We sell traditional furniture to people who do their paperwork in the living room and have no study.
We need a secretary desk bookcase: drawers below, a desk that closes, and open bookshelves above.

1. Volume is 150 a year, at a works cost of no more than 1,500 euros each.
2. Shut, it is at most 1,050 mm wide, 520 mm deep and 2,200 mm high.
3. It weighs no more than 80 kg empty, and two people carry it in as two loads.
4. The writing surface is 680 to 780 mm above the floor, level within 1 degree, and at least 600 by 450 mm clear.
5. One hand opens and closes the desk, with at most 25 N at its edge. Nobody must be able to leave the writing surface unsupported by mistake.
6. The writing surface bears 300 N at its front edge. With 200 N there, the empty unit stays upright without help from the wall. It can also be fixed to a wall that has a skirting up to 20 mm thick.
7. Inside the desk are places for letters, and small drawers for 1 kg of pens and stamps each. The desk locks with a key.
8. The large drawers hold 10 kg each, open at least 250 mm and need at most 45 N. They don't fall out when pulled, but can be taken out for cleaning.
9. Three tiers each hold 25 kg of books, up to 200 mm tall and 160 mm deep. Shelves sag no more than 4 mm, also after years. Owners can change the shelf heights.
10. It stands in heated homes, at 40 to 65% humidity over the year. The look is red-brown polished wood with antique brass fittings.
11. The maker is a small cabinet works. Its panels come from sheets of 2,440 by 1,220 mm, and there is no money for press tools or moulds.

**Design reasoning**

**What the writing surface has to do**

The desk decides most of this piece, so I start there. The writing surface must fold away inside 520 mm of depth, yet give 450 mm when open, so its front part is a flap. I make it 323 mm from hinge line to front edge. With 300 N at that edge, the moment about the hinge is 300 × 323 = 97 Nm.

Three supports are possible. Chains or folding stays are cheapest. A stay fixed to the flap 185 mm from the hinge, and to the case 200 mm higher, on a front that leans back 36 degrees, would run at about 31 degrees. If one takes the whole load, it pulls 97 / (0.185 × 0.52) = 1,010 N on a few screws, and it hangs across the end of the writing surface. Bars that the user draws out by hand, lopers, carry the load better, but one day someone forgets them. So I use lopers and let the flap draw them out through a steel link on each side.

The link also settles the shape of the front. An upright flap turns 90 degrees. With a link 335 mm long, pivoted 145 mm from the hinge, it would push the lopers out only 93 mm. A flap that leans back 36 degrees turns 126 degrees, and the same link gives 199 mm. The landing point is then 185.3 mm from the hinge and carries 300 × 323 / 185.3 = 523 N, against some 1,200 N for the upright flap. The leaning flap also stays shut by its own weight, and the bookcase can stand back on a shallower top.

**Lopers that share a row with a drawer**

The lopers are mahogany, 22 by 123.4 by 430 mm. Should one take the whole load, it bends with 523 × 186 = 97 Nm at the case front, which is 1.7 MPa. A lower bar would be strong enough, but this height fills an ordinary 125 mm drawer opening. All the rails can then sit at one pitch, and a fourth, narrower drawer fits between the lopers. When out, 224 mm of each loper is still in the case.

Solid wood needs room to swell, so there is 1.6 mm above each loper. That lets the tip sink 1.6 × 186 / 224 = 1.3 mm. A 3 mm felt pad on the tip stands 1.4 mm above the level of the flap's underside and makes this good. A relief under the deck takes the pad when the loper is home.

The links are 2.5 mm steel, cut by laser because that needs no tool. They are cranked to clear the deck's front edge, and pass through slots in the deck. Each turns on a bought shoulder screw in a steel insert in the loper.

**Panels that stay still, edges that can be moulded**

A solid side 425 mm deep would move about 3 mm over the year (4% moisture × 0.2% × 425), with rails and runners glued across it. It would also cost more. So sides, deck, tops and flap are veneered plywood, 18 or 22 mm thick, and the bookcase's base is 15 mm. They are sawn and routed, with the sides' housings 6 mm deep and all on the inner face. Mahogany goes where the eye and the cutter go: posts, rails, drawer fronts, plinth, cornice, and the lippings round the panels. Every moulded edge lies wholly in solid wood.

The flap is 22 mm thick. Its edge is stepped: 15 mm goes into the opening, and a 7 mm lip closes on the frame. An 18 mm board would leave a lip of 3 mm. The 15 mm step also takes the plate of a bought mortise lock, whose bolt enters a rail under the desk top.

**Two cases, one on the other**

Two loads mean two carcases. The bookcase stands on the desk top and is held by four screws through its base. I keep the desk case 900 mm wide, 946 over the top's moulding. At the full 1,050 mm, the shelves would be 104 mm longer and sag (918/814)³ = 1.4 times as much.

The shelves are 19 mm mahogany on four 5 mm pins each, with three heights 32 mm apart. At 9,000 MPa, 25 kg over 814 mm bends one by 1.7 mm. Thinner ones would look better, but sag too far over the years.

**Drawers on wood**

Ball-bearing slides would run lightly, but four pairs cost money, show steel beside the polished wood and take about 13 mm a side. I choose waxed beech sides on beech runners, with 1 mm a side. The faces they slide on are to carry thin PTFE tape, which isn't in the model yet. All eight sides are one part. The runner above, or the deck over the top drawer, keeps a drawer from tipping. A beech turn button, 52 mm long with the grain, behind the rail above or behind a block under the deck, catches the drawer's back after 252 mm; turned level, it lets the drawer out. Bottoms are 4 mm plywood, which can be glued all round.

Hinges, lock, pulls, shelf pins, shoulder screws, inserts, felt pads and wall brackets are bought, as the PTFE tape will be. The small drawers' knobs are turned brass.

**Putting it together**

Posts, sloping edgings and runners are glued to the desk sides. Bottom, rails, deck and lock rail go between them. The back slides down its grooves before the desk top closes them. Plinth and pigeonholes follow, then lopers and flap. The slotted strips beside the cheeks, which hide the links, go in after the hinges, since they overlap them by 7 mm. The links are joined to the lopers through the top drawer's opening, so that drawer goes in afterwards. The bookcase is built apart and screwed down in the home. The wall brackets are screwed to the wall first, and the case is pushed under their slotted feet.

**Check against the brief**

1. Cost: not shown, since it isn't costed. Materials, bought parts and hours at 150 a year have to be added up against 1,500 euros before release. Plywood panels, wooden runners, a single drawer side and bought fittings serve it.
2. Size: met, at 946 wide, about 461 deep over the pulls and 1,959 high.
3. Mass: not shown. The estimate is 79 kg against 80, so near the limit that the first piece must be weighed. The backs and the large drawers' bottoms are 4 mm plywood, since 6 mm would add 2.7 m² × 2 mm × 680 kg/m³ = 3.7 kg and miss the limit; whether they stay stiff enough is to be tested. Two loads: met.
4. Writing surface: height met, at 717 mm. Area: met. It is 714 by 551 mm between the cheeks and in front of the pigeonholes. The hinges' knuckles stand 3.5 mm proud of it, so each hinge sits 332 mm off the middle, which leaves 2 × (332 − 32) = 600 mm between them; 25 mm further in, they would leave only 550. The outer screws are 3 mm clear of the slotted strips, so a 5 mm driver still reaches them. Level: met at rest by the sizes above; how far the felt gives under load is to be tested.
5. One hand: the flap weighs about 4 kg, so lifting it takes 39 × 165 / 334 = 19 N at the edge. Friction comes on top; to be tested against 25 N. Support without the user's help: met.
6. Load of 300 N: the lopers are lightly stressed. The hinges must hold the flap's rear edge down with 523 − 300 = 223 N. If one hinge takes it all, its leaf pries with 223 × 14.5 / 4.5 = 719 N, or 240 N a screw; to be tested at a corner. Tipping: met by estimate. 200 N acts 306 mm in front of the plinth, 61 Nm, against about 180 Nm from the weight. Skirting: met, up to 25 mm.
7. Letters, small drawers and lock: met. Letters lie in bays 255 mm wide and 200 mm deep, and each of the two small drawers has 237 by 176 by 67 mm inside for its 1 kg. The key comes out after a full turn.
8. Large drawers: travel met, at 252 mm, and so are the catch and removal. The open flap covers the top drawer, so that one is used with the desk shut. Pull: missed. On waxed beech alone, with 10 kg in a 4 kg drawer and friction of 0.25, it would take 34 N. Past about 200 mm the drawer tips against the runner above, and at 282 mm it would need some 80 to 100 N. So the buttons catch at 252 mm: with 137 × (1 + 2 × 52 / 150) = 232 N on the faces that slide, 45 N allows a friction of 0.19. Waxed beech, as drawn, still takes 232 × 0.25 = 58 N, so the PTFE tape must be added. I take 0.15 for the tape, which makes 232 × 0.15 = 35 N by both handles. Pulled by one handle only, 287 mm off the middle, a drawer this wide skews, and 45 N allows a friction of only 45 / (232 + 2 × 45 × 287 / 150) = 0.11. Slicker faces, or pulls nearer the middle, have still to be worked out for this; the model has neither. Both pulls are to be tested.
9. Books: met with the shelves at their middle heights. The least height is then 218 mm, under the ends of the arched head rail, and the shelves are 198 mm deep. With the upper shelf one step up, only 186 mm are left there, and with both shelves one step toward each other, 184 mm between them. Sag: met by estimate, at 1.7 mm at first and up to 3.5 mm in time. Shelves of 16 mm would start at 2.8 mm, and creep might bring them to between 4.3 and 5.8 mm; 19 mm makes that 5.8 × (16 / 19)³ = 3.5 mm, and costs 3 mm of book height and 0.6 kg. Changing heights: met, as five of the nine settings keep at least 200 mm in every tier.
10. Humidity: not shown. From the dry season to the damp, a loper swells about 1 mm (4% × 0.2% × 123) of its 1.6. A flat-sawn beech drawer side swells twice as much, 4% × 0.4% × 123 = 2.0 mm, which takes up all its 2 mm of room. Quarter-sawn or lower sides have to be settled on before release. The top drawer needs 1.6 mm a side at its rear guides, whose wide runners swell toward it, so it is looser there than the others. Look: met, with lacquered mahogany and darkened brass-plated pulls.
11. Sheets and tooling: met. The largest panel is the desk's back, 876 by 925 mm, and nothing needs a die or mould.

Point 8 still holds up the release, since the pull is missed as drawn, and by one handle even with the tape. So do the cost, the mass and the drawer sides' room to swell.

design.py (build123d, millimetres) builds the pieces and their assembly, and ends with product, the parts list, where each made piece names the folder of its shop programs. Its other words: bodies: what moves as one, the first standing still; joins: how the copies of a body hold; joints: a tree, each at 0 in the pose drawn; after: joints that move first; holds_by: the pair that keeps a setting, or hand, or load; stops: copies that meet at the end of a range; loops: pins that close a linkage; followers: pushed along until they touch; order: each copy with the way it comes from, and how far; show: about six seconds of the product at work; set: formed after fitting; comes_out: pulls right out; slack: loose by nature, but captive; pushed: stays until it is moved on; carries: the load of its use; yearly: how many are made in a year; spec: the ratings, loads, sizes and flows of such a product; turn: leaves its place by turning. Part 1 of 2:

FILE: design.py
"""Bureau bookcase: a chest of drawers, a slant front that draws out its own lopers, and open shelves."""
from math import cos, radians, sin, sqrt

from build123d import *

# Stock and joints
PANEL, BOARD, PLY = 18, 22, 4  # veneered plywood
LIPPING, EDGING = 6, 3  # solid wood on the plywood's edges: round the flap, and along the hinges
HOUSING, PLAY = 6, 0.2  # depth of a housing, and its room for glue
RUN, SIDE_PLAY = 0.5, 1  # room beside what lies loose, and beside what slides
DOWEL_D, DOWEL_L = 8, 30
DOWEL_ROOM = 3  # for glue and the drill's point
DOWEL_HOLE = DOWEL_L / 2 + DOWEL_ROOM
PILOT_4, CLEAR_4, SINK_4 = 2.8, 4.5, 8  # holes for 4 mm screws
PILOT_3, PILOT_3_DEPTH, SINK_3 = 2, 17, 6  # holes for 3 x 16 screws
SMALL_R, BEAD_R, NOSE_R = 2, 4, 6  # edge roundings
STILE_W, STILE_T, STILE_FACE, QUIRK_X = 42, 25, 15, 9

# Desk case: its front is y = 0
HALF, DEPTH, CASE_H, DECK_Z = 450, 440, 1012, 717
INNER, OPEN = HALF - PANEL, HALF - STILE_W
BACK_Y = DEPTH - 12  # the backs stand in grooves
UNDER_Z = DECK_Z - BOARD
OPENING_H, RAIL_H = 125, 24
RAIL_D = 80
LEVELS = [UNDER_Z - OPENING_H - i * (OPENING_H + RAIL_H) for i in (3, 2, 1, 0)]  # the faces that drawers run on
RUNNER_W, GUIDE_H, MUNTIN_W = 20, 12, 20
MUNTIN_DOWELS = (15, 65)
FLOOR_T, FLOOR_Z = 12, LEVELS[0] - RAIL_H  # the bottom of the case, and its upper face
TOP_OVER, TOP_Y, TOP_STEP, TOP_INSET = 23, 186, 9, 14
TOP_DOWELS = (245, 320, 395)
PLINTH_H, PLINTH_NECK, PLINTH_COVE, PLINTH_BEAD = 100, 10, 78, 90
FOOT_X, FOOT_H, FOOT_R, APRON_X, APRON_Z = 382, 43, 15, 305, 22
PLINTH_DOWELS, POST_DOWEL_X, PLINTH_DOWEL_Z, PLINTH_GRIP = (80, 360), OPEN + 12, 45, 12
PLINTH_HOLE = PLINTH_GRIP + 1  # the drill's point stays well behind the face

# Flap: in its own frame y runs from the hinge pin to the free edge, and z outward
SLANT = 54
LEAN, SWING = 90 - SLANT, 180 - SLANT
GAP = 1  # from the hinge pin to deck and flap
HINGE_Y, HINGE_Z = -GAP, DECK_Z + GAP
FLAP_HALF, FLAP_L, LIP, REBATE = 404, 323, 11, 15
CORE_HALF, CORE_L = FLAP_HALF - LIPPING, FLAP_L - LIPPING
SEAT = GAP + REBATE  # the plane on which the lip lies when shut
HINGE_X, HINGE_L, LEAF_W, LEAF_T, KNUCKLE_D = 332, 64, 14.5, 1.5, 5  # narrow butt hinge, 2 1/2 x 1 1/8 inch
HINGE_SCREWS, HINGE_SCREW_Y = (-22, 0, 22), 10
LOCK_Z, LOCK_W, LOCK_T, LOCK_D, BACKSET = GAP + REBATE / 2, 46, 6, 35, 20  # mortise lock of 20 backset
PLATE_L, PLATE_W, PLATE_T, PLATE_R, PLATE_SCREW_X = 70, REBATE, 1.5, 3, 29
LOCK_PILOT, LOCK_CLEAR = 1.8, 2.7  # holes for 2.5 x 16 screws
BOLT_W, BOLT_T, THROW, BOLT_ROOM = 20, 3, 8, 10
KEY_D, BIT_L, BIT_W, KEY_TURN, KEYHOLE_D, KEYHOLE_W = 5, 7, 2.5, 360, 6, 4  # a full turn locks the flap and frees the key
KEY_REST = 35  # turned so far, the key can't drop out and serves as the flap's handle, while the bolt is still in
TALON = (1.8, 6.3)  # the walls of the bolt's notch, behind the key
LOCK_RAIL_Y = FLAP_L + 1.5
LOCK_DOWEL_Y = LOCK_RAIL_Y + 16
STRIP_W, STRIP_T, STRIP_Z, SLOT_W, SLOT_END = 51, 16, -2, 9, 258
STRIP_X = OPEN - STRIP_W / 2
CHEEK_T, CHEEK_FRONT, CHEEK_BACK, CHEEK_TOP = 12, 30, 260, 965
CHEEK_X = OPEN - STRIP_W

# Lopers and their links
LOPER_T, LOPER_L = 22, 430
LOPER_H = OPENING_H - 1.6  # room to swell; the felt stands as much proud as this lets the tip sink, so that the flap lies level
FELT_D, FELT_T, FELT_Y, RELIEF = 18, 3, 20, 3.5  # a pad on each tip, and its room under the deck
LOPER_X = OPEN - SIDE_PLAY - LOPER_T
TOP_OPEN = LOPER_X - SIDE_PLAY - MUNTIN_W  # a narrower drawer lies between the lopers
TOP_GUIDE = TOP_OPEN + 0.6  # its guides stand back, since their wide runners swell toward it
STEEL, CRANK, LUG_H, LUG_R = 2, 145, 11, 7.5
FOOT_L, FOOT_W, FOOT_SCREW_X, FOOT_SCREW_Y = 36, 17, 10.5, 11
LINK_W, LINK_T = 12, 2.5
LINK_X = STRIP_X - (LINK_T - STEEL) / 2  # link, lug and rivet together are centred in the slot
LINK_L, LINK_KNEE, KNEE_R, TAIL_R = 335, 240, 60, 9
PIVOT_Z, DECK_SLOT = UNDER_Z - 35, (85, 400)  # a screwdriver has room under the deck
RIVET_D, SHOULDER_D, RIVET_HEAD, RIVET_TAIL, HEAD_T = 4, 6, 9, 6, 1
PIVOT_M, PIVOT_D, PIVOT_L, PIVOT_THREAD, PIVOT_HEAD, PIVOT_HEAD_T = 6, 8, 3, 9, 13, 3.1  # shoulder screw DIN 923 M6 x 3
INSERT_D, INSERT_L, INSERT_HOLE = 10, 20, 8.5  # its shoulder is drawn tight against a steel insert in the loper

# Large drawers
LIP_T, LIP_OVER, FRONT_T, FIELD, GROOVE_W, GROOVE_D, GROOVE_R = 7, 5, 13, 20, 10, 3, 2
DRAWER_H, DRAWER_L, DRAWER_T = OPENING_H - 2, 400, 12
JOINT_Y, TONGUE, BOTTOM_Z = 2, 5, 8  # lock joints and grooves
BUTTON_W, BUTTON_ARM, BUTTON_T = 20, 24, 52  # a turn button behind the rail above catches each drawer's back
BLOCK_L, BLOCK_D, BLOCK_DOWEL_X = 120, 50, 30  # the top drawer's button hangs on a block under the deck
PULL_X, PULL_CENTRES = 287, 64  # standard 64 mm pull centres, M4
BAIL_Y, BAIL_D, POST_R = 9.5, 5, 4

# Pigeonholes
BOX_HALF, BOX_H, BOX_D, BOX_T, BOX_HOUSING = CHEEK_X - 1, 250, 200, 12, 4
BOX_GAP = 1  # room to swell, behind the box
BOX_Y, DIVIDER_X, BAY_H = BACK_Y - BOX_GAP - BOX_D, 77, 78
BAY_W = BOX_HALF - DIVIDER_X - 2 * BOX_T
BAY_X = DIVIDER_X + BOX_T + BAY_W / 2
SMALL_W, SMALL_H = BAY_W - 2 * SIDE_PLAY, BAY_H - 1.5
SMALL_T, SMALL_PLY, SMALL_BOTTOM_Z = 8, 4, 5
KNOB_D, KNOB_L, KNOB_BASE, KNOB_TAP = 18, 20, 12, 10

# Bookcase: its own frame starts at the front of the stiles, on top of the base
BOOK_HALF, BOOK_Y, BOOK_H, BASE_T, BASE_OVER = 430, 202, 836, 15, 8
BOOK_Z, BOOK_D = CASE_H + BOARD + BASE_T, DEPTH - BOOK_Y
BOOK_INNER, BOOK_OPEN, BOOK_BACK = BOOK_HALF - PANEL, BOOK_HALF - STILE_W, BACK_Y - BOOK_Y
SHELF_T, SHELVES = 19, (263, 530)
SHELF_PLAY, PIN_SINK, PIN_SLOT = 1.5, 4, 7  # room to swell, and the recesses that trap the pins
PIN_D, PIN_HOLE, PIN_L, PIN_PITCH, PIN_ROWS = 5, 5.1, 20, 32, (55, 195)  # 5 mm shelf pins at the standard 32 mm pitch
BOOK_DOWELS, BOOK_SCREW_X, BOOK_SCREWS = (45, 120, 195), 370, (70, 190)
HEAD_H, HEAD_DOWELS = 69, (18, 51)
ARCH_R1, ARCH_R2, ARCH_ANGLE, ARCH_STEP, CARVE = 70, 240, 28, 7, 3
SPANDREL_X, SPANDREL_TOP, SPANDREL_OFF = 7, 49, 13
WALL_X, WALL_LEG, WALL_FOOT, WALL_W, WALL_HOLES = 300, 60, 90, 20, (30, 50)  # angle brackets against tipping, behind the cornice
SKIRTING = 25  # their slots let the case stand so far off the wall
CORNICE_LAP, CORNICE_SEAT = 12, 15
CORNICE_BEAD_R = 3
CORNICE_STEPS = [(7, 5), (14, 12), (3, 62), (10, 72), (17, 80), (27, 86)]  # how far each band stands out, and its top

SIN, COS = sin(radians(SLANT)), cos(radians(SLANT))
LOW, MID_X = (Align.MIN,) * 3, (Align.CENTER, Align.MIN, Align.MIN)
UP, DOWN = (Align.CENTER, Align.CENTER, Align.MIN), (Align.CENTER, Align.CENTER, Align.MAX)
HANDS = (-1, 1)


def slope_y(z, out):
    """Where a plane parallel to the shut flap, `out` from the hinge pin, reaches the height z."""
    return HINGE_Y + ((z - HINGE_Z) * COS - out) / SIN


def slope_z(y, out):
    return HINGE_Z + ((y - HINGE_Y) * SIN + out) / COS


def up_slope(z, out):
    return (z - HINGE_Z - out * COS) / SIN


def linkage(shut):
    """The link's front pivot (y, z) and the y of its pivot on the loper, with the flap raised by `shut` degrees."""
    a, out = radians(shut), LUG_H - GAP
    y, z = HINGE_Y - CRANK * cos(a) + out * sin(a), HINGE_Z + CRANK * sin(a) + out * cos(a)
    return y, z, y + sqrt(LINK_L**2 - (z - PIVOT_Z) ** 2)


KNEE_Z = slope_z(0, SEAT)
RIVET_Y, RIVET_Z, PIVOT_Y = linkage(0)
STROKE = linkage(SWING)[2] - PIVOT_Y
LOPER_Y = -LIP_T - STROKE


def cut(xs, ys, zs):
    """A square groove, housing or rebate between the given limits."""
    with Locations((min(xs), min(ys), min(zs))):
        Box(*(max(v) - min(v) for v in (xs, ys, zs)), align=LOW, mode=Mode.SUBTRACT)


def holes(points, facing, d, depth, sink=0):
    """Holes in a face that looks along `facing`, countersunk to `sink` across."""
    with Locations([Plane(p, z_dir=facing) for p in points]):
        CounterSinkHole(d / 2, sink / 2, depth, 90) if sink else Hole(d / 2, depth)


def corners(sketch, points):
    return [sketch.vertices().sort_by_distance(p)[0] for p in points]


def board(x, y, z, align=MID_X):
    with BuildPart() as p:
        Box(x, y, z, align=align)
    return p.part


def stile(length, foot=0, head=0):
    """The beaded upright, rebated for a side panel; its ends slope by `foot` and `head` degrees."""
    with BuildPart() as p:
        with BuildSketch(Plane.XY.offset(-STILE_T)) as s:
            Polygon((0, 0), (0, STILE_FACE), (-PANEL, STILE_FACE), (-PANEL, STILE_T), (-STILE_W, STILE_T), (-STILE_W, 0), align=None)
            fillet(corners(s, [(0, 0)]), BEAD_R)
            fillet(corners(s, [(-STILE_W, 0)]), SMALL_R)
            with Locations((-QUIRK_X, 0)):
                Circle(SMALL_R, mode=Mode.SUBTRACT)
        extrude(amount=length + 2 * STILE_T)
        split(bisect_by=Plane.XY.rotated((foot, 0, 0)))
        split(bisect_by=Plane(Location((0, 0, length), (head, 0, 0))), keep=Keep.BOTTOM)
    return p.part


def moulding(section, start, end, mitred):
    """A moulding along x that stands out toward -y; the ends named in `mitred` (-1, 1) are cut at 45 degrees."""
    with BuildPart() as p:
        with BuildSketch(Plane.YZ.offset(start - STILE_W)):
            add(section)
        extrude(amount=end - start + 2 * STILE_W)
        for hand, x in zip(HANDS, (start, end)):
            split(bisect_by=Plane((x, 0, 0), z_dir=(-hand, -(hand in mitred), 0)))
    return p.part


# ---- Desk case


def make_desk_side_right():
    out = SEAT - STILE_FACE
    with BuildPart() as p:
        with BuildSketch(Plane.YZ):
            Polygon((STILE_FACE, 0), (DEPTH, 0), (DEPTH, CASE_H), (slope_y(CASE_H, out), CASE_H), (STILE_FACE, slope_z(STILE_FACE, out)), align=None)
        extrude(amount=PANEL)
        for z, height in [(z - RAIL_H, RAIL_H) for z in LEVELS] + [(UNDER_Z, BOARD), (FLOOR_Z - FLOOR_T, FLOOR_T)]:
            cut((0, HOUSING), (0, DEPTH), (z, z + height + PLAY))
        cut((0, HOUSING), (BACK_Y, BACK_Y + PLY + PLAY), (0, CASE_H))
        holes([(PANEL / 2, y, CASE_H) for y in TOP_DOWELS], (0, 0, 1), DOWEL_D, DOWEL_HOLE)
        holes([(0, y, PLINTH_DOWEL_Z) for y in PLINTH_DOWELS], (-1, 0, 0), DOWEL_D, PANEL)
    return p.part


def make_desk_side_left():
    return mirror(make_desk_side_right(), Plane.YZ)


def make_post_right():
    with BuildPart() as p:
        add(stile(KNEE_Z, head=-LEAN / 2))
        holes([(POST_DOWEL_X - HALF, 0, PLINTH_DOWEL_Z)], (0, -1, 0), DOWEL_D, STILE_T)
    return p.part


def make_post_left():
    return mirror(make_post_right(), Plane.YZ)


def make_slope_edging_right():
    with BuildPart() as p:
        add(stile((CASE_H - KNEE_Z) / SIN, foot=LEAN / 2, head=LEAN))
        holes([(-STILE_W, STILE_T / 2, LOCK_DOWEL_Y - up_slope(KNEE_Z, SEAT))], (-1, 0, 0), DOWEL_D, DOWEL_HOLE)
    return p.part


def make_slope_edging_left():
    return mirror(make_slope_edging_right(), Plane.YZ)


def make_drawer_rail():
    with BuildPart() as p:
        Box(2 * (INNER + HOUSING), RAIL_D, RAIL_H, align=(Align.CENTER, Align.MIN, Align.MAX))
        for hand in HANDS:  # notched round the posts
            cut((hand * OPEN, hand * HALF), (0, STILE_T), (-RAIL_H, 0))
        holes([(0, RAIL_D, -RAIL_H / 2)], (0, 1, 0), PILOT_4, RAIL_H)
    return p.part


MUNTIN_HOLES = [(hand * (TOP_OPEN + MUNTIN_W / 2), y) for hand in HANDS for y in MUNTIN_DOWELS]
BLOCK_HOLES = [(hand * BLOCK_DOWEL_X, RAIL_D - BLOCK_D / 2) for hand in HANDS]


def make_loper_rail():
    with BuildPart() as p:
        add(make_drawer_rail())
        holes(MUNTIN_HOLES, (0, 0, 1), DOWEL_D, DOWEL_HOLE)
    return p.part


def runner(reach, tracks):
    """A runner housed in the side; guides stand between its tracks, which are given by their distance from the middle."""
    with BuildPart() as p:
        with Locations((HOUSING, 0, -RAIL_H)):
            Box(INNER + HOUSING - reach, BACK_Y - RAIL_D, RAIL_H + GUIDE_H, align=(Align.MAX, Align.CENTER, Align.MIN))
        for a, b in [(INNER, INNER + HOUSING), *tracks]:
            cut((a - INNER, b - INNER), (-DEPTH, DEPTH), (0, GUIDE_H))
    return p.part


def make_runner():
    return runner(OPEN - RUNNER_W, [(OPEN - RUNNER_W, OPEN)])


def make_loper_runner():
    return runner(TOP_OPEN - RUNNER_W, [(TOP_OPEN - RUNNER_W, TOP_GUIDE), (TOP_OPEN + MUNTIN_W, OPEN)])


def make_muntin():
    with BuildPart() as p:
        Box(MUNTIN_W, RAIL_D, OPENING_H, align=MID_X)
        for z, way in ((0, -1), (OPENING_H, 1)):
            holes([(0, y, z) for y in MUNTIN_DOWELS], (0, 0, way), DOWEL_D, DOWEL_HOLE)
    return p.part


def hinge_recess():
    """Room for both leaves of the two hinges, centred on the pin."""
    with BuildSketch() as s:
        with GridLocations(2 * HINGE_X, 0, 2, 1):
            RectangleRounded(HINGE_L + 2 * PLAY, 2 * (LEAF_W + PLAY), SMALL_R)
    return s.sketch


HINGE_HOLES = [hand * HINGE_X + x for hand in HANDS for x in HINGE_SCREWS]
BOX_HOLES = [(hand * BAY_X, BOX_Y + BOX_D / 2) for hand in HANDS]


def pad_relief():
    """Room for the felt pads when the lopers are home; it runs out into the notches for the posts."""
    with BuildSketch() as s:
        with GridLocations(2 * OPEN, 0, 2, 1):
            RectangleRounded(2 * (OPEN - TOP_OPEN - MUNTIN_W), 2 * STILE_T, NOSE_R)
    return s.sketch


def case_plan(front, back):
    """A board that is housed in both sides and notched round the posts."""
    with BuildSketch() as s:
        with Locations((0, front)):
            Rectangle(2 * (INNER + HOUSING), back - front, align=MID_X[:2])
        with GridLocations(2 * HALF, 0, 2, 1):
            RectangleRounded(2 * STILE_W, 2 * (STILE_T + NOSE_R), NOSE_R, mode=Mode.SUBTRACT)
    return s.sketch


def make_case_bottom():
    with BuildPart() as p:
        extrude(case_plan(0, DEPTH), -FLOOR_T)
        cut((-HALF, HALF), (BACK_Y, BACK_Y + PLY + PLAY), (-HOUSING, 0))
    return p.part


def make_deck():
    with BuildPart() as p:
        extrude(case_plan(EDGING, BACK_Y), -BOARD)
        with BuildSketch():
            with Locations([(hand * (LINK_X + LINK_T / 2), sum(DECK_SLOT) / 2) for hand in HANDS]):
                SlotCenterToCenter(DECK_SLOT[1] - DECK_SLOT[0], SLOT_W, rotation=90)
        extrude(amount=-BOARD, mode=Mode.SUBTRACT)
        with BuildSketch():
            with Locations([(hand * (CHEEK_X + CHEEK_T / 2), (CHEEK_FRONT + CHEEK_BACK) / 2) for hand in HANDS]):
                SlotCenterToCenter(CHEEK_BACK - CHEEK_FRONT, CHEEK_T + PLAY, rotation=90)
        extrude(amount=-HOUSING, mode=Mode.SUBTRACT)
        extrude(Pos(0, HINGE_Y) * hinge_recess(), -LEAF_T, mode=Mode.SUBTRACT)
        extrude(Pos(0, 0, -BOARD) * pad_relief(), RELIEF, mode=Mode.SUBTRACT)
        holes([(x, HINGE_Y + HINGE_SCREW_Y) for x in HINGE_HOLES], (0, 0, 1), PILOT_3, PILOT_3_DEPTH)
        holes([(x, y, -BOARD) for x, y in MUNTIN_HOLES + BLOCK_HOLES], (0, 0, -1), DOWEL_D, DOWEL_HOLE)
        holes([(x, y, -BOARD) for x, y in BOX_HOLES], (0, 0, -1), CLEAR_4, BOARD, SINK_4)
    return p.part


def edging(half):
    """The strip that covers a hinged edge, notched for the hinges."""
    with BuildPart() as p:
        Box(2 * half, EDGING, BOARD, align=(Align.CENTER, Align.MIN, Align.MAX))
        extrude(Pos(0, HINGE_Y) * hinge_recess(), -LEAF_T, mode=Mode.SUBTRACT)
    return p.part


def make_deck_edging():
    with BuildPart() as p:
        add(edging(OPEN))
        extrude(Pos(0, 0, -BOARD) * pad_relief(), RELIEF, mode=Mode.SUBTRACT)
    return p.part


def make_cheek():
    out = STRIP_Z - STRIP_T
    with BuildPart() as p:
        with BuildSketch(Plane.YZ):
            Polygon((CHEEK_FRONT, -HOUSING), (CHEEK_BACK, -HOUSING), (CHEEK_BACK, CHEEK_TOP - DECK_Z),
                    (slope_y(CHEEK_TOP, out), CHEEK_TOP - DECK_Z), (CHEEK_FRONT, slope_z(CHEEK_FRONT, out) - DECK_Z), align=None)
        extrude(amount=CHEEK_T / 2, both=True)
    return p.part


def make_slotted_strip():
    low = STRIP_Z - STRIP_T
    with BuildPart() as p:
        with Locations((0, up_slope(DECK_Z, low), low)):
            Box(STRIP_W, LOCK_RAIL_Y - up_slope(DECK_Z, low), STRIP_T, align=MID_X)
        with BuildSketch():
            SlotOverall(2 * SLOT_END, SLOT_W, rotation=90)
        extrude(amount=low, mode=Mode.SUBTRACT)
    return p.part


def plate_recess():
    """Room for the lock's plate or the strike; it runs out of the wood toward +y."""
    with BuildSketch() as s:
        with Locations((0, PLATE_R / 2)):
            RectangleRounded(PLATE_L, PLATE_W + PLATE_R, PLATE_R)
    return s.sketch


def mortise(edge, length, across, deep, screw_hole):
    """A mortise in the plane `edge`, with a screw hole at each side."""
    with BuildSketch(edge) as s:
        SlotOverall(length, across)
    extrude(s.sketch, -deep, mode=Mode.SUBTRACT)
    holes([edge.origin + (hand * PLATE_SCREW_X, 0, 0) for hand in HANDS], edge.z_dir, screw_hole, PILOT_3_DEPTH)


LOCK_RAIL_SECTION = [(LOCK_RAIL_Y, SEAT - STILE_T), *[(up_slope(CASE_H, z), z) for z in (SEAT - STILE_T, SEAT)], (LOCK_RAIL_Y, SEAT)]
STRIKE_EDGE = Plane((0, LOCK_RAIL_Y, LOCK_Z), x_dir=(1, 0, 0), z_dir=(0, -1, 0))


def make_lock_rail():
    with BuildPart() as p:
        with BuildSketch(Plane.YZ):
            Polygon(*LOCK_RAIL_SECTION, align=None)
        extrude(amount=OPEN, both=True)
        extrude(STRIKE_EDGE * plate_recess(), -PLATE_T, mode=Mode.SUBTRACT)
        mortise(STRIKE_EDGE, BOLT_W + 2 * BOLT_T, BOLT_T + 1, BOLT_ROOM, LOCK_PILOT)
        for hand in HANDS:
            holes([(hand * OPEN, LOCK_DOWEL_Y, SEAT - STILE_T / 2)], (hand, 0, 0), DOWEL_D, DOWEL_HOLE)
    return p.part

def back_groove(half, y, z, way):
    """A stopped groove for a plywood back."""
    with BuildSketch(Plane.XY.offset(z)) as s:
        with Locations((0, y + (PLY + PLAY) / 2)):
            SlotCenterToCenter(2 * (half + HOUSING), PLY + PLAY)
    extrude(s.sketch, way * HOUSING, mode=Mode.SUBTRACT)


TOP_HOLES = [(hand * (INNER + PANEL / 2), y) for hand in HANDS for y in TOP_DOWELS]
JOIN_HOLES = [(hand * BOOK_SCREW_X, y) for hand in HANDS for y in BOOK_SCREWS]


def make_desk_top():
    with BuildPart() as p:
        with Locations((0, TOP_Y, 0)):
            Box(2 * HALF, DEPTH - TOP_Y, BOARD, align=MID_X)
        back_groove(INNER, BACK_Y, 0, 1)
        holes(TOP_HOLES, (0, 0, -1), DOWEL_D, DOWEL_HOLE)
        holes([(x, BOOK_Y + y, BOARD) for x, y in JOIN_HOLES], (0, 0, 1), PILOT_4, 16)
    return p.part

def top_section():
    """A round nose under a rounded step."""
    nose, step = BOARD - TOP_STEP, TOP_INSET - TOP_OVER
    with BuildSketch() as s:
        Polygon((0, 0), (0, BOARD), (step, BOARD), (step, nose), (-TOP_OVER, nose), (-TOP_OVER, 0), align=None)
        fillet(corners(s, [(step, BOARD), (-TOP_OVER, nose), (-TOP_OVER, 0)]), NOSE_R)
    return s.sketch


def make_top_lipping_front():
    return moulding(top_section(), -HALF, HALF, HANDS)


def make_top_lipping_right():
    return moulding(top_section(), 0, DEPTH - TOP_Y, [-1])


def make_top_lipping_left():
    return mirror(make_top_lipping_right(), Plane.YZ)


def make_desk_back():
    return board(2 * (INNER + HOUSING - PLAY), PLY, CASE_H - FLOOR_Z + 2 * HOUSING)


def plinth_section():
    with BuildSketch() as s:
        Rectangle(PANEL, PLINTH_H, align=(Align.MAX, Align.MIN))
        with Locations((-PLINTH_NECK, PLINTH_COVE)):
            Rectangle(PANEL, PLINTH_BEAD - PLINTH_COVE, align=(Align.MAX, Align.MIN), mode=Mode.SUBTRACT)
        fillet(corners(s, [(-PANEL, PLINTH_COVE)]), NOSE_R)
        fillet(corners(s, [(-PANEL, PLINTH_BEAD), (-PANEL, PLINTH_H)]), BEAD_R)
    return s.sketch


def plinth_cutout():
    """The opening between the bracket feet: a round shoulder at each foot, and an ogee down to the apron."""
    with BuildSketch() as s:
        with BuildLine():
            foot = Polyline((0, -FOOT_R), (FOOT_X, -FOOT_R), (FOOT_X, FOOT_H - FOOT_R))
            shoulder = JernArc(foot @ 1, (0, 1), FOOT_R, 90)
            middle = (shoulder @ 1 + (APRON_X, APRON_Z)) / 2
            ogee = TangentArc(shoulder @ 1, middle, tangent=(-1, 0))
            TangentArc(middle, (APRON_X, APRON_Z), tangent=ogee % 1)
            Polyline((APRON_X, APRON_Z), (0, APRON_Z), (0, -FOOT_R))
        make_face()
        mirror(about=Plane.YZ)
    return s.sketch


def make_plinth_front():
    with BuildPart() as p:
        add(moulding(plinth_section(), -HALF, HALF, HANDS))
        with BuildSketch(Plane.XZ):
            add(plinth_cutout())
        extrude(amount=PANEL, both=True, mode=Mode.SUBTRACT)
        holes([(hand * POST_DOWEL_X, 0, PLINTH_DOWEL_Z) for hand in HANDS], (0, 1, 0), DOWEL_D, PLINTH_HOLE)
    return p.part


def make_plinth_right():
    with BuildPart() as p:
        add(moulding(plinth_section(), 0, DEPTH, [-1]))
        holes([(x, 0, PLINTH_DOWEL_Z) for x in PLINTH_DOWELS], (0, 1, 0), DOWEL_D, PLINTH_HOLE)
    return p.part


def make_plinth_left():
    return mirror(make_plinth_right(), Plane.YZ)


# ---- Flap, lopers and links

BRACKET_X = LINK_X - PLAY
BRACKET_HOLES = [(hand * (BRACKET_X - FOOT_SCREW_X), CRANK + end * FOOT_SCREW_Y) for hand in HANDS for end in HANDS]
LOCK_EDGE = Plane((0, -LIPPING, BOARD - REBATE / 2), x_dir=(1, 0, 0), z_dir=(0, -1, 0))


def keyhole():
    with BuildSketch() as s:
        Circle(KEYHOLE_D / 2)
        SlotCenterPoint((0, -(BIT_L - 1) / 2), (0, 0), KEYHOLE_W)
    return s.sketch


def make_flap():
    with BuildPart() as p:
        with Locations((0, GAP + EDGING, GAP)):
            Box(2 * CORE_HALF, CORE_L - GAP - EDGING, BOARD, align=MID_X)
        extrude(Pos(0, 0, GAP) * hinge_recess(), LEAF_T, mode=Mode.SUBTRACT)
        mortise(Plane((0, FLAP_L, LOCK_Z), x_dir=(1, 0, 0), z_dir=(0, 1, 0)), LOCK_W, LOCK_T + PLAY, LOCK_D, LOCK_PILOT)
        extrude(Pos(0, FLAP_L - BACKSET, LOCK_Z) * keyhole(), BOARD, mode=Mode.SUBTRACT)
        holes([(x, HINGE_SCREW_Y, GAP) for x in HINGE_HOLES] + [(x, y, GAP) for x, y in BRACKET_HOLES], (0, 0, -1), PILOT_3, PILOT_3_DEPTH)
    return p.part


def make_flap_edging():
    return edging(CORE_HALF)


def flap_section():
    """The rebate and the rounded lip, with the writing face on top."""
    tip, lip = -LIPPING - LIP, BOARD - REBATE
    with BuildSketch() as s:
        Polygon((0, 0), (0, BOARD), (-LIPPING, BOARD), (-LIPPING, lip), (tip, lip), (tip, 0), align=None)
        fillet(corners(s, [(tip, 0)]), BEAD_R)
        fillet(corners(s, [(tip, lip)]), SMALL_R)
    return s.sketch


def make_flap_lipping_front():
    with BuildPart() as p:
        add(moulding(flap_section(), -CORE_HALF, CORE_HALF, HANDS))
        extrude(LOCK_EDGE * plate_recess(), -PLATE_T, mode=Mode.SUBTRACT)
        mortise(LOCK_EDGE, LOCK_W, LOCK_T + PLAY, LIPPING, LOCK_CLEAR)
    return p.part


def make_flap_lipping_right():
    return moulding(flap_section(), 0, CORE_L - GAP, [-1])


def make_flap_lipping_left():
    return mirror(make_flap_lipping_right(), Plane.YZ)


def make_loper():
    with BuildPart() as p:
        Box(LOPER_T, LOPER_L, LOPER_H, align=MID_X)
        holes([(LOPER_T / 2, PIVOT_Y - LOPER_Y, PIVOT_Z - LEVELS[3])], (1, 0, 0), INSERT_HOLE, LOPER_T)
    return p.part


def make_link():
    """Cranked so that it clears the deck's front edge; the front eye is at the origin."""
    knee, tail = (LINK_KNEE, 0), (PIVOT_Y - RIVET_Y, PIVOT_Z - RIVET_Z)
    with BuildPart() as p:
        with BuildSketch() as s:
            with BuildLine(mode=Mode.PRIVATE) as path:
                FilletPolyline((0, 0), knee, tail, radius=KNEE_R)
            SlotArc(path.wire(), LINK_W)
            for eye, radius, pin in (((0, 0), LUG_R, SHOULDER_D), (tail, TAIL_R, PIVOT_D)):
                with Locations(eye):
                    Circle(radius)
                    Circle((pin + PLAY) / 2, mode=Mode.SUBTRACT)
        extrude(amount=LINK_T / 2, both=True)
    return p.part


def make_bracket():
    with BuildPart() as p:
        with BuildSketch(Plane.XZ) as s:
            Polygon((0, 0), (0, LUG_H + LUG_R), (-STEEL, LUG_H + LUG_R), (-STEEL, STEEL), (-FOOT_W, STEEL), (-FOOT_W, 0), align=None)
            fillet(corners(s, [(0, 0)]), 2 * STEEL)
            fillet(corners(s, [(-STEEL, STEEL)]), STEEL)
        extrude(amount=FOOT_L / 2, both=True)
        fillet(p.edges().filter_by(Axis.X).group_by(Axis.Z)[-1], LUG_R)
        fillet(p.edges().filter_by(Axis.Z).group_by(Axis.X)[0], BEAD_R)
        holes([(0, 0, LUG_H)], (1, 0, 0), RIVET_D + 0.1, STEEL)
        holes([(-FOOT_SCREW_X, end * FOOT_SCREW_Y, STEEL) for end in HANDS], (0, 0, 1), 3.4, STEEL, SINK_3)
    return p.part


def rivet(tail_d, tail_l):
    """A shoulder rivet: the link turns on the shoulder, which is z = 0 and up."""
    with BuildPart() as p:
        for d, z, length in ((RIVET_HEAD, LINK_T + 2 * PLAY, HEAD_T), (SHOULDER_D, 0, LINK_T + 2 * PLAY), (RIVET_D, -STEEL, STEEL), (tail_d, -STEEL - tail_l, tail_l)):
            with Locations((0, 0, z)):
                Cylinder(d / 2, length, align=UP)
    return p.part


def make_link_rivet():
    return rivet(RIVET_TAIL, HEAD_T)


# ---- Large drawers: the origin is on the case front, at the running face

LUG = FRONT_T - TONGUE - JOINT_Y  # the slot for the wood of a side that stands beyond its lock groove
DRAWER_END = JOINT_Y + DRAWER_L  # here the sides meet their stops
DRAWER_BACK_Y = DRAWER_END - LUG - DRAWER_T
TRAVEL = DRAWER_BACK_Y - RAIL_D - BUTTON_T
PULL_HOLES = [hand * PULL_X + end * PULL_CENTRES / 2 for hand in HANDS for end in HANDS]


def bottom_groove(y):
    cut((-HALF, HALF), (y, y + TONGUE), (BOTTOM_Z, BOTTOM_Z + PLY + PLAY))


def drawer_front(opening):
    inside, half = opening - SIDE_PLAY - DRAWER_T, opening + LIP_OVER
    face = Plane((0, -LIP_T, DRAWER_H / 2), x_dir=(1, 0, 0), z_dir=(0, -1, 0))
    with BuildPart() as p:
        with BuildSketch(face):
            Rectangle(2 * half, DRAWER_H)
        extrude(amount=-LIP_T - FRONT_T)
        fillet(p.faces().sort_by(Axis.Y)[0].edges(), BEAD_R)
        with BuildSketch(face):  # the groove round the field
            RectangleRounded(2 * (half - FIELD + GROOVE_W), DRAWER_H - 2 * (FIELD - GROOVE_W), GROOVE_W / 2)
            Rectangle(2 * (half - FIELD), DRAWER_H - 2 * FIELD, mode=Mode.SUBTRACT)
        extrude(amount=-GROOVE_D, mode=Mode.SUBTRACT)
        fillet(p.faces().filter_by(Axis.Y).group_by(Axis.Y)[1].edges(), GROOVE_R)
        for hand in HANDS:
            cut((hand * (inside + DRAWER_T), hand * half), (-RUN, FRONT_T), (0, DRAWER_H))  # the lips stay clear of the case
            cut((hand * (inside + TONGUE), hand * half), (JOINT_Y, FRONT_T), (0, DRAWER_H))
            cut((hand * inside, hand * half), (JOINT_Y, JOINT_Y + LUG), (0, DRAWER_H))
        bottom_groove(FRONT_T - TONGUE)
        holes([(x, FRONT_T, DRAWER_H / 2) for x in PULL_HOLES], (0, 1, 0), CLEAR_4, FRONT_T + LIP_T)
    return p.part


def make_drawer_front():
    return drawer_front(OPEN)


def make_top_drawer_front():
    return drawer_front(TOP_OPEN)


def make_drawer_side():
    with BuildPart() as p:
        Box(DRAWER_L, DRAWER_T, DRAWER_H, align=MID_X)
        for end in HANDS:
            cut((end * (DRAWER_L / 2 - LUG + PLAY), end * (DRAWER_L / 2 - LUG - TONGUE - PLAY)), (0, TONGUE), (0, DRAWER_H))
        bottom_groove(0)
    return p.part


def drawer_back(opening, height):
    inside = opening - SIDE_PLAY - DRAWER_T
    with BuildPart() as p:
        Box(2 * (inside + TONGUE), DRAWER_T, height, align=MID_X)
        for hand in HANDS:
            cut((hand * inside, hand * opening), (0, DRAWER_T - TONGUE), (0, height))
        bottom_groove(0)
    return p.part


def make_drawer_back():
    return drawer_back(OPEN, DRAWER_H)


def make_top_drawer_back():
    """Low enough to pass under the button block."""
    return drawer_back(TOP_OPEN, DRAWER_H - RAIL_H)


def drawer_bottom(opening):
    return board(2 * (opening - SIDE_PLAY - DRAWER_T + TONGUE - PLAY), DRAWER_L - 2 * LUG - DRAWER_T + TONGUE - 2 * PLAY, PLY)


def make_drawer_bottom():
    return drawer_bottom(OPEN)


def make_top_drawer_bottom():
    return drawer_bottom(TOP_OPEN)


def make_drawer_stop():
    """Glued into the end of a runner's track, where it takes the blow of the closing drawer."""
    return board(RUNNER_W, BACK_Y - DRAWER_END, GUIDE_H)


def make_turn_button():
    """Turned level, it lets the drawer out."""
    with BuildPart() as p:
        with BuildSketch():
            with Locations((0, (BUTTON_ARM - BUTTON_W / 2) / 2)):
                RectangleRounded(BUTTON_W, BUTTON_ARM + BUTTON_W / 2, NOSE_R)
        extrude(amount=-BUTTON_T)
        holes([(0, 0, 0)], (0, 0, 1), CLEAR_4, BUTTON_T, SINK_4)
    return p.part


def make_button_block():
    with BuildPart() as p:
        with Locations((0, RAIL_D, 0)):
            Box(BLOCK_L, BLOCK_D, RAIL_H, align=(Align.CENTER, Align.MAX, Align.MAX))
        holes([(0, RAIL_D, -RAIL_H / 2)], (0, 1, 0), PILOT_4, RAIL_H)
        holes(BLOCK_HOLES, (0, 0, 1), DOWEL_D, DOWEL_HOLE)
    return p.part


# ---- Pigeonholes and small drawers


def make_box_board():
    with BuildPart() as p:
        Box(2 * BOX_HALF, BOX_D, BOX_T, align=UP)
        for hand in HANDS:
            for x in (DIVIDER_X, BOX_HALF - BOX_T):
                cut((hand * x, hand * (x + BOX_T + PLAY)), (-BOX_D, BOX_D), (BOX_T - BOX_HOUSING, BOX_T))
        holes([(x, 0, 0) for x, _ in BOX_HOLES], (0, 0, -1), PILOT_4, 8.5)
    return p.part


def make_box_upright():
    with BuildPart() as p:
        with Locations((0, 0, -BOX_HOUSING)):
            Box(BOX_T, BOX_D, BOX_H - 2 * (BOX_T - BOX_HOUSING), align=UP)
        cut((BOX_T / 2 - BOX_HOUSING, BOX_T), (-BOX_D, BOX_D), (BAY_H, BAY_H + BOX_T + PLAY))
    return p.part


def make_box_shelf():
    return board(BAY_W + 2 * BOX_HOUSING, BOX_D, BOX_T, UP)


def small_groove(y):
    cut((-BAY_W, BAY_W), (y - BOX_HOUSING, y), (SMALL_BOTTOM_Z, SMALL_BOTTOM_Z + SMALL_PLY + PLAY))


def make_small_drawer_back():
    with BuildPart() as p:
        Box(SMALL_W, BOX_T, SMALL_H, align=MID_X)
        for hand in HANDS:
            cut((hand * (SMALL_W / 2 - SMALL_T), hand * BAY_W), (BOX_T - SMALL_T, BOX_T), (0, SMALL_H))
        small_groove(BOX_T)
    return p.part


def make_small_drawer_front():
    with BuildPart() as p:
        add(make_small_drawer_back())
        fillet(p.faces().sort_by(Axis.Y)[0].edges(), SMALL_R)
        holes([(0, BOX_T, SMALL_H / 2)], (0, 1, 0), CLEAR_4, BOX_T)
    return p.part


def make_small_drawer_side():
    with BuildPart() as p:
        Box(BOX_D - 2 * (BOX_T - SMALL_T), SMALL_T, SMALL_H, align=MID_X)
        small_groove(SMALL_T)
    return p.part


def make_small_drawer_bottom():
    return board(SMALL_W - 2 * (SMALL_T - BOX_HOUSING + PLAY), BOX_D - 2 * (BOX_T - BOX_HOUSING + PLAY), SMALL_PLY, UP)


def knob_outline():
    """From the tip: a domed head with a round rim, a hollow neck and a foot, as radius and height."""
    rim = KNOB_D / 2 - 1.5
    with BuildLine() as outline:
        dome = TangentArc((0, KNOB_L), (rim, KNOB_L - 3), tangent=(1, 0))
        edge = TangentArc(dome @ 1, (rim, KNOB_L - 9.5), tangent=dome % 1)
        TangentArc(edge @ 1, (KNOB_BASE / 2, 2), tangent=edge % 1)
        Line((KNOB_BASE / 2, 2), (KNOB_BASE / 2, 0))
    return outline.wire()


def make_knob():
    with BuildPart() as p:
        with BuildSketch(Plane.XZ):
            with BuildLine():
                add(knob_outline())
                Polyline((KNOB_BASE / 2, 0), (0, 0), (0, KNOB_L))
            make_face()
        revolve(axis=Axis.Z)
        holes([(0, 0, 0)], (0, 0, -1), 4, KNOB_TAP)
        holes([(0, 0, 0)], (0, 0, -1), 3.3, KNOB_TAP + 3)
    return p.part


# ---- Bookcase

HEAD_Z = BOOK_H - HEAD_H
BASE_HOLES = [(hand * (BOOK_INNER + PANEL / 2), y) for hand in HANDS for y in BOOK_DOWELS]


def make_bookcase_side_right():
    with BuildPart() as p:
        with Locations((0, STILE_FACE, 0)):
            Box(PANEL, BOOK_D - STILE_FACE, BOOK_H, align=LOW)
        cut((0, HOUSING), (0, BOOK_D), (BOOK_H - PANEL, BOOK_H))
        cut((0, HOUSING), (BOOK_BACK, BOOK_BACK + PLY + PLAY), (0, BOOK_H))
        holes([(0, y, z + PIN_SINK - PIN_D / 2 + i * PIN_PITCH) for y in PIN_ROWS for z in SHELVES for i in (-1, 0, 1)], (-1, 0, 0), PIN_HOLE, PIN_L / 2)
        holes([(PANEL / 2, y, 0) for y in BOOK_DOWELS], (0, 0, -1), DOWEL_D, DOWEL_HOLE)
    return p.part


def make_bookcase_side_left():
    return mirror(make_bookcase_side_right(), Plane.YZ)


def make_stile_right():
    with BuildPart() as p:
        add(stile(BOOK_H))
        holes([(-STILE_W, STILE_T / 2, HEAD_Z + z) for z in HEAD_DOWELS], (-1, 0, 0), DOWEL_D, DOWEL_HOLE)
    return p.part


def make_stile_left():
    return mirror(make_stile_right(), Plane.YZ)


def arch(rise=0):
    """What lies under the head rail's arch, widened by `rise`."""
    with BuildSketch() as s:
        with BuildLine():
            heel = JernArc((BOOK_OPEN, rise), (-1, 0), ARCH_R1 - rise, -ARCH_ANGLE)
            crown = JernArc(heel @ 1, heel % 1, ARCH_R2 + rise, ARCH_ANGLE)
            Polyline(crown @ 1, (0, (crown @ 1).Y), (0, -HEAD_H), (BOOK_HALF, -HEAD_H), (BOOK_HALF, rise), heel @ 0)
        make_face()
        mirror(about=Plane.YZ)
    return s.sketch


def spandrel():
    """The outline of the right-hand corner ornament."""
    with BuildSketch() as s:
        Rectangle(BOOK_OPEN - SPANDREL_X, SPANDREL_TOP, align=LOW[:2])
        add(arch(SPANDREL_OFF), mode=Mode.SUBTRACT)
        fillet(corners(s, [(0, 0), (BOOK_OPEN, 0), (BOOK_OPEN, HEAD_H)]), SMALL_R)
    return s.sketch


def make_head_rail():
    with BuildPart() as p:
        Box(2 * BOOK_OPEN, STILE_T, HEAD_H, align=MID_X)
        extrude(Plane.XZ * arch(ARCH_STEP), CARVE, dir=(0, 1, 0), mode=Mode.SUBTRACT)
        extrude(Plane.XZ * arch(), STILE_T, dir=(0, 1, 0), mode=Mode.SUBTRACT)
        fillet(p.edges(Select.NEW).group_by(Axis.Y)[0], BEAD_R)
        with BuildSketch(Plane.XZ):
            add(spandrel())
            add(offset(spandrel(), -CARVE, mode=Mode.PRIVATE), mode=Mode.SUBTRACT)
            mirror(about=Plane.YZ)
        extrude(amount=-CARVE, mode=Mode.SUBTRACT)
        for hand in HANDS:
            holes([(hand * BOOK_OPEN, STILE_T / 2, z) for z in HEAD_DOWELS], (hand, 0, 0), DOWEL_D, DOWEL_HOLE)
    return p.part


def make_bookcase_base():
    with BuildPart() as p:
        Box(2 * BOOK_HALF, BOOK_D, BASE_T, align=(Align.CENTER, Align.MIN, Align.MAX))
        back_groove(BOOK_INNER, BOOK_BACK, 0, -1)
        holes(BASE_HOLES, (0, 0, 1), DOWEL_D, BASE_T)
        holes(JOIN_HOLES, (0, 0, 1), CLEAR_4, BASE_T, SINK_4)
    return p.part


def base_section():
    with BuildSketch() as s:
        Rectangle(BASE_OVER, BASE_T, align=(Align.MAX, Align.MAX))
        fillet(corners(s, [(-BASE_OVER, 0)]), NOSE_R)
    return s.sketch


def make_base_lipping_front():
    return moulding(base_section(), -BOOK_HALF, BOOK_HALF, HANDS)


def make_base_lipping_right():
    return moulding(base_section(), 0, BOOK_D, [-1])


def make_base_lipping_left():
    return mirror(make_base_lipping_right(), Plane.YZ)

WALL_SCREWS = [(hand * WALL_X, BOOK_D - y) for hand in HANDS for y in WALL_HOLES]


def make_bookcase_top():
    with BuildPart() as p:
        Box(2 * (BOOK_INNER + HOUSING), BOOK_BACK - STILE_T, PANEL, align=MID_X)
        holes([(x, y - STILE_T, PANEL) for x, y in WALL_SCREWS], (0, 0, 1), PILOT_4, 15)
    return p.part


def make_bookcase_back():
    return board(2 * (BOOK_INNER + HOUSING - PLAY), PLY, BOOK_H + HOUSING)

def pin_recesses():
    with BuildSketch() as s:
        with Locations([(hand * BOOK_INNER, y - STILE_T - SHELF_PLAY) for hand in HANDS for y in PIN_ROWS]):
            SlotCenterToCenter(PIN_L - PIN_D, PIN_SLOT)
    return s.sketch


def make_shelf():
    """Shut in behind the stiles: it is lifted to reset its pins, but doesn't come out."""
    with BuildPart() as p:
        Box(2 * (BOOK_INNER - RUN), BOOK_BACK - STILE_T - 2 * SHELF_PLAY, SHELF_T, align=MID_X)
        fillet(p.edges().filter_by(Axis.X).group_by(Axis.Y)[0], NOSE_R)
        extrude(pin_recesses(), PIN_SINK, mode=Mode.SUBTRACT)
    return p.part


def cornice_section():
    """A quarter round and a bead, the frieze and three coves; a rebate at the back sits on the bookcase."""
    bottoms = [0] + [top for _, top in CORNICE_STEPS]
    face = [(-out, z) for (out, top), bottom in zip(CORNICE_STEPS, bottoms) for z in (bottom, top)]
    with BuildSketch() as s:
        Polygon((0, 0), (0, CORNICE_LAP), (CORNICE_SEAT, CORNICE_LAP), (CORNICE_SEAT, bottoms[-1]), *reversed(face), align=None)
        fillet(corners(s, face[:1]), BEAD_R)
        fillet(corners(s, face[2:4]), CORNICE_BEAD_R)
        fillet(corners(s, face[5:10:2]), NOSE_R)
        fillet(corners(s, face[-2:]), SMALL_R)
    return s.sketch


def make_cornice_front():
    return moulding(cornice_section(), -BOOK_HALF, BOOK_HALF, HANDS)


def make_cornice_right():
    return moulding(cornice_section(), 0, BOOK_D, [-1])


def make_cornice_left():
    return mirror(make_cornice_right(), Plane.YZ)


# ---- Bought fittings


def hinge_leaf(way, knuckles):
    """One leaf of a butt hinge; the pin is the x axis."""
    pitch, low = HINGE_L / 5, -KNUCKLE_D / 2
    with BuildPart() as p:
        with BuildSketch(Plane.XY.offset(low)) as s:
            with Locations((0, way * (LEAF_W - low + PLAY) / 2)):
                RectangleRounded(HINGE_L, LEAF_W + low - PLAY, SMALL_R)
            with Locations([(i * pitch, way * KNUCKLE_D / 2) for i in knuckles]):
                Rectangle(pitch - PLAY, KNUCKLE_D)
        extrude(amount=LEAF_T)
        with Locations([(i * pitch, 0, 0) for i in knuckles]):
            Cylinder(KNUCKLE_D / 2, pitch - PLAY, rotation=(0, 90, 0))
        Cylinder(1.25 if way > 0 else 1.3, HINGE_L - PLAY, rotation=(0, 90, 0), mode=Mode.ADD if way > 0 else Mode.SUBTRACT)
        holes([(x, way * HINGE_SCREW_Y, low + LEAF_T) for x in HINGE_SCREWS], (0, 0, 1), 3.2, LEAF_T, SINK_3)
    return p.part


def make_deck_leaf():
    return hinge_leaf(1, (-2, 0, 2))


def make_flap_leaf():
    return hinge_leaf(-1, (-1, 1))


def make_strike():
    with BuildPart() as p:
        with BuildSketch():
            RectangleRounded(PLATE_L - PLAY, PLATE_W - PLAY, PLATE_R)
            Rectangle(BOLT_W + 2, BOLT_T + 1, mode=Mode.SUBTRACT)
        extrude(amount=-PLATE_T)
        holes([(hand * PLATE_SCREW_X, 0, 0) for hand in HANDS], (0, 0, 1), LOCK_CLEAR, PLATE_T, 5)
    return p.part


def make_lock_case():
    """A mortise lock for flaps."""  # the lever and spring that hold its bolt are left out
    with BuildPart() as p:
        add(make_strike())
        with BuildSketch(Plane.XY.offset(-PLATE_T)):
            SlotOverall(LOCK_W - PLAY, LOCK_T)
        extrude(amount=PLATE_T + RUN - LOCK_D)
        Box(BOLT_W + PLAY, BOLT_T + PLAY, LOCK_D - 2, align=DOWN, mode=Mode.SUBTRACT)
        with BuildSketch(Plane.XZ):
            with Locations((0, -BACKSET)):
                add(keyhole())
        extrude(amount=LOCK_T, mode=Mode.SUBTRACT)
        holes([(0, 0, -BACKSET)], (0, -1, 0), KEY_D + 0.1, LOCK_T)
    return p.part


def make_lock_bolt():
    """The key's bit enters the notch in the tail and carries the bolt along."""
    with BuildPart() as p:
        Box(BOLT_W, BOLT_T, LOCK_D - 2, align=DOWN)
        cut((-BOLT_W, KEY_D / 2 + 1), (-BOLT_T, BOLT_T), (BIT_L + 1 - BACKSET, -LOCK_D))
        cut((0, BIT_L + RUN), (-BOLT_T, BOLT_T), [-BACKSET - z for z in TALON])
    return p.part


def make_key():
    stem = GAP + BOARD - LOCK_Z + 4
    with BuildPart() as p:
        with Locations((0, 0, -LOCK_T / 2 + RUN)):
            Cylinder(KEY_D / 2, stem + LOCK_T / 2 + RUN, align=UP)
        Box(BIT_W, BIT_L, BOLT_T, align=(Align.CENTER, Align.MAX, Align.CENTER))
        with BuildSketch(Plane.YZ):
            with Locations((0, stem + 8)):
                SlotOverall(26, 16)
                SlotOverall(19, 9, mode=Mode.SUBTRACT)
        extrude(amount=1.5, both=True)
    return p.part


def make_escutcheon():
    with BuildPart() as p:
        with BuildSketch():
            Ellipse(22, 13)
            add(keyhole(), mode=Mode.SUBTRACT)
        extrude(amount=PLATE_T)
    return p.part


def make_pull_plate():
    """The scalloped plate of a bail pull with its two posts; z points away from the drawer."""
    with BuildPart() as p:
        with BuildSketch():
            with BuildLine():
                rim = [(0, 15), (14, 14), (25, 11), (33, 14), (40, 10), (45, 5), (49, -1), (45, -7), (37, -10), (30, -14), (21, -15), (11, -17), (0, -20)]
                for i in range(0, len(rim) - 1, 2):
                    ThreePointArc(*rim[i:i + 3])
                mirror(about=Plane.YZ)
            make_face()
        extrude(amount=PLATE_T)
        with BuildSketch(Plane.XY.offset(PLATE_T)):
            Ellipse(24, 11)
        extrude(amount=1, taper=45)
        for hand in HANDS:
            x = hand * PULL_CENTRES / 2
            with Locations((x, 0, 0)):
                Cylinder(POST_R, BAIL_Y + POST_R, align=UP)
            fillet(p.edges().filter_by(GeomType.CIRCLE).sort_by_distance((x, 0, BAIL_Y + POST_R))[0], 3)
            holes([(x, 0, 0)], (0, 0, -1), 4, 6.5)
            holes([(x - hand * POST_R, 0, BAIL_Y)], (-hand, 0, 0), 3.2, 5)
    return p.part


def make_bail():
    """A swan-neck bail with a bead in the middle; its pins turn in the posts."""
    end = PULL_CENTRES / 2 - POST_R - PLAY
    with BuildPart() as p:
        with BuildLine() as path:
            neck = JernArc((end, 0), (-1, 0), 3.5, 135)
            hip = JernArc(neck @ 1, neck % 1, 8, -100)
            mirror(about=Plane.YZ)
            grip = TangentArc(hip @ 1, (-(hip @ 1).X, (hip @ 1).Y), tangent=hip % 1)
        with BuildSketch(Plane.YZ.offset(end)):
            Circle(BAIL_D / 2)
        sweep(path=path.wire())
        with Locations(grip @ 0.5):
            Sphere(3.5, rotation=(0, 90, 0))
        with GridLocations(2 * (end + 1.5), 0, 2, 1):
            Cylinder(1.5, 4, rotation=(0, 90, 0))
    return p.part


def make_wall_bracket():
    """Its leg hangs behind the back: it is screwed to the wall first, and the case is pushed under its slotted foot."""
    with BuildPart() as p:
        with BuildSketch(Plane.YZ) as s:
            Polygon((0, 0), (-WALL_FOOT, 0), (-WALL_FOOT, -STEEL), (-STEEL, -STEEL), (-STEEL, -WALL_LEG), (0, -WALL_LEG), align=None)
            fillet(corners(s, [(0, 0)]), 2 * STEEL)
            fillet(corners(s, [(-STEEL, -STEEL)]), STEEL)
        extrude(amount=WALL_W / 2, both=True)
        with BuildSketch():
            SlotCenterPoint((0, -(sum(WALL_HOLES) + SKIRTING) / 2), (0, -WALL_HOLES[0]), CLEAR_4)
        extrude(amount=-STEEL, mode=Mode.SUBTRACT)
        holes([(0, -STEEL, -z) for z in WALL_HOLES], (0, -1, 0), CLEAR_4, STEEL, SINK_4)
    return p.part


def make_pivot_insert():
    with BuildPart() as p:
        Cylinder(INSERT_D / 2, INSERT_L, align=DOWN)
        Hole(PIVOT_M / 2)
    return p.part


def make_pivot_screw():
    """The link turns on the shoulder, which is z = 0 and up."""
    with BuildPart() as p:
        for d, z, length in ((PIVOT_HEAD, PIVOT_L, PIVOT_HEAD_T), (PIVOT_D, 0, PIVOT_L), (PIVOT_M, -PIVOT_THREAD, PIVOT_THREAD)):
            with Locations((0, 0, z)):
                Cylinder(d / 2, length, align=UP)
        cut((-PIVOT_D, PIVOT_D), (-0.8, 0.8), (PIVOT_L + 1.5, PIVOT_D))
    return p.part


def make_wood_screw(d, length):
    with BuildPart() as p:
        with BuildSketch(Plane.XZ):
            Polygon((0, 0), (0, -length), (d / 2, 1.2 * d - length), (d / 2, -d / 2), (d, 0), align=None)
        revolve(axis=Axis.Z)
        for turn in (0, 90):
            Box(d, d / 5, d / 3, rotation=(0, 0, turn), align=DOWN, mode=Mode.SUBTRACT)
    return p.part


def make_pan_screw(length):
    with BuildPart() as p:
        Cylinder(4, 3.1, align=UP)
        fillet(p.edges().sort_by(Axis.Z)[-1], 1.6)
        Cylinder(2, length, align=DOWN)
    return p.part


def make_pin(d, length):
    with BuildPart() as p:
        Cylinder(d / 2, length, align=UP)
        chamfer(p.edges().filter_by(GeomType.CIRCLE), 0.5)
    return p.part


def make_felt_pad():
    with BuildPart() as p:
        Cylinder(FELT_D / 2, FELT_T, align=UP)
    return p.part


# ---- Places

SHUT, OPENED = (Location((0, HINGE_Y, HINGE_Z), (angle, 0, 0)) for angle in (SLANT, 180))
BOOK, BOX = Pos(0, BOOK_Y, BOOK_Z), Pos(0, BOX_Y + BOX_D / 2, DECK_Z)
SIDE = {-1: "left", 1: "right"}
FACING = Rot(90, 0, 0)  # turns +z toward the user


def pair(x, y=0, z=0):
    """The places of a piece on the left and on the right; the left one is turned about."""
    return [Location((hand * x, y, z), (0, 0, 90 - 90 * hand)) for hand in HANDS]


def dowel(point, way, *between, lead=DOWEL_L / 2):
    """A dowel across a joint, standing out of the first piece by `lead` along `way`."""
    return Plane(point, z_dir=way).location * Pos(0, 0, lead - DOWEL_L), way, between
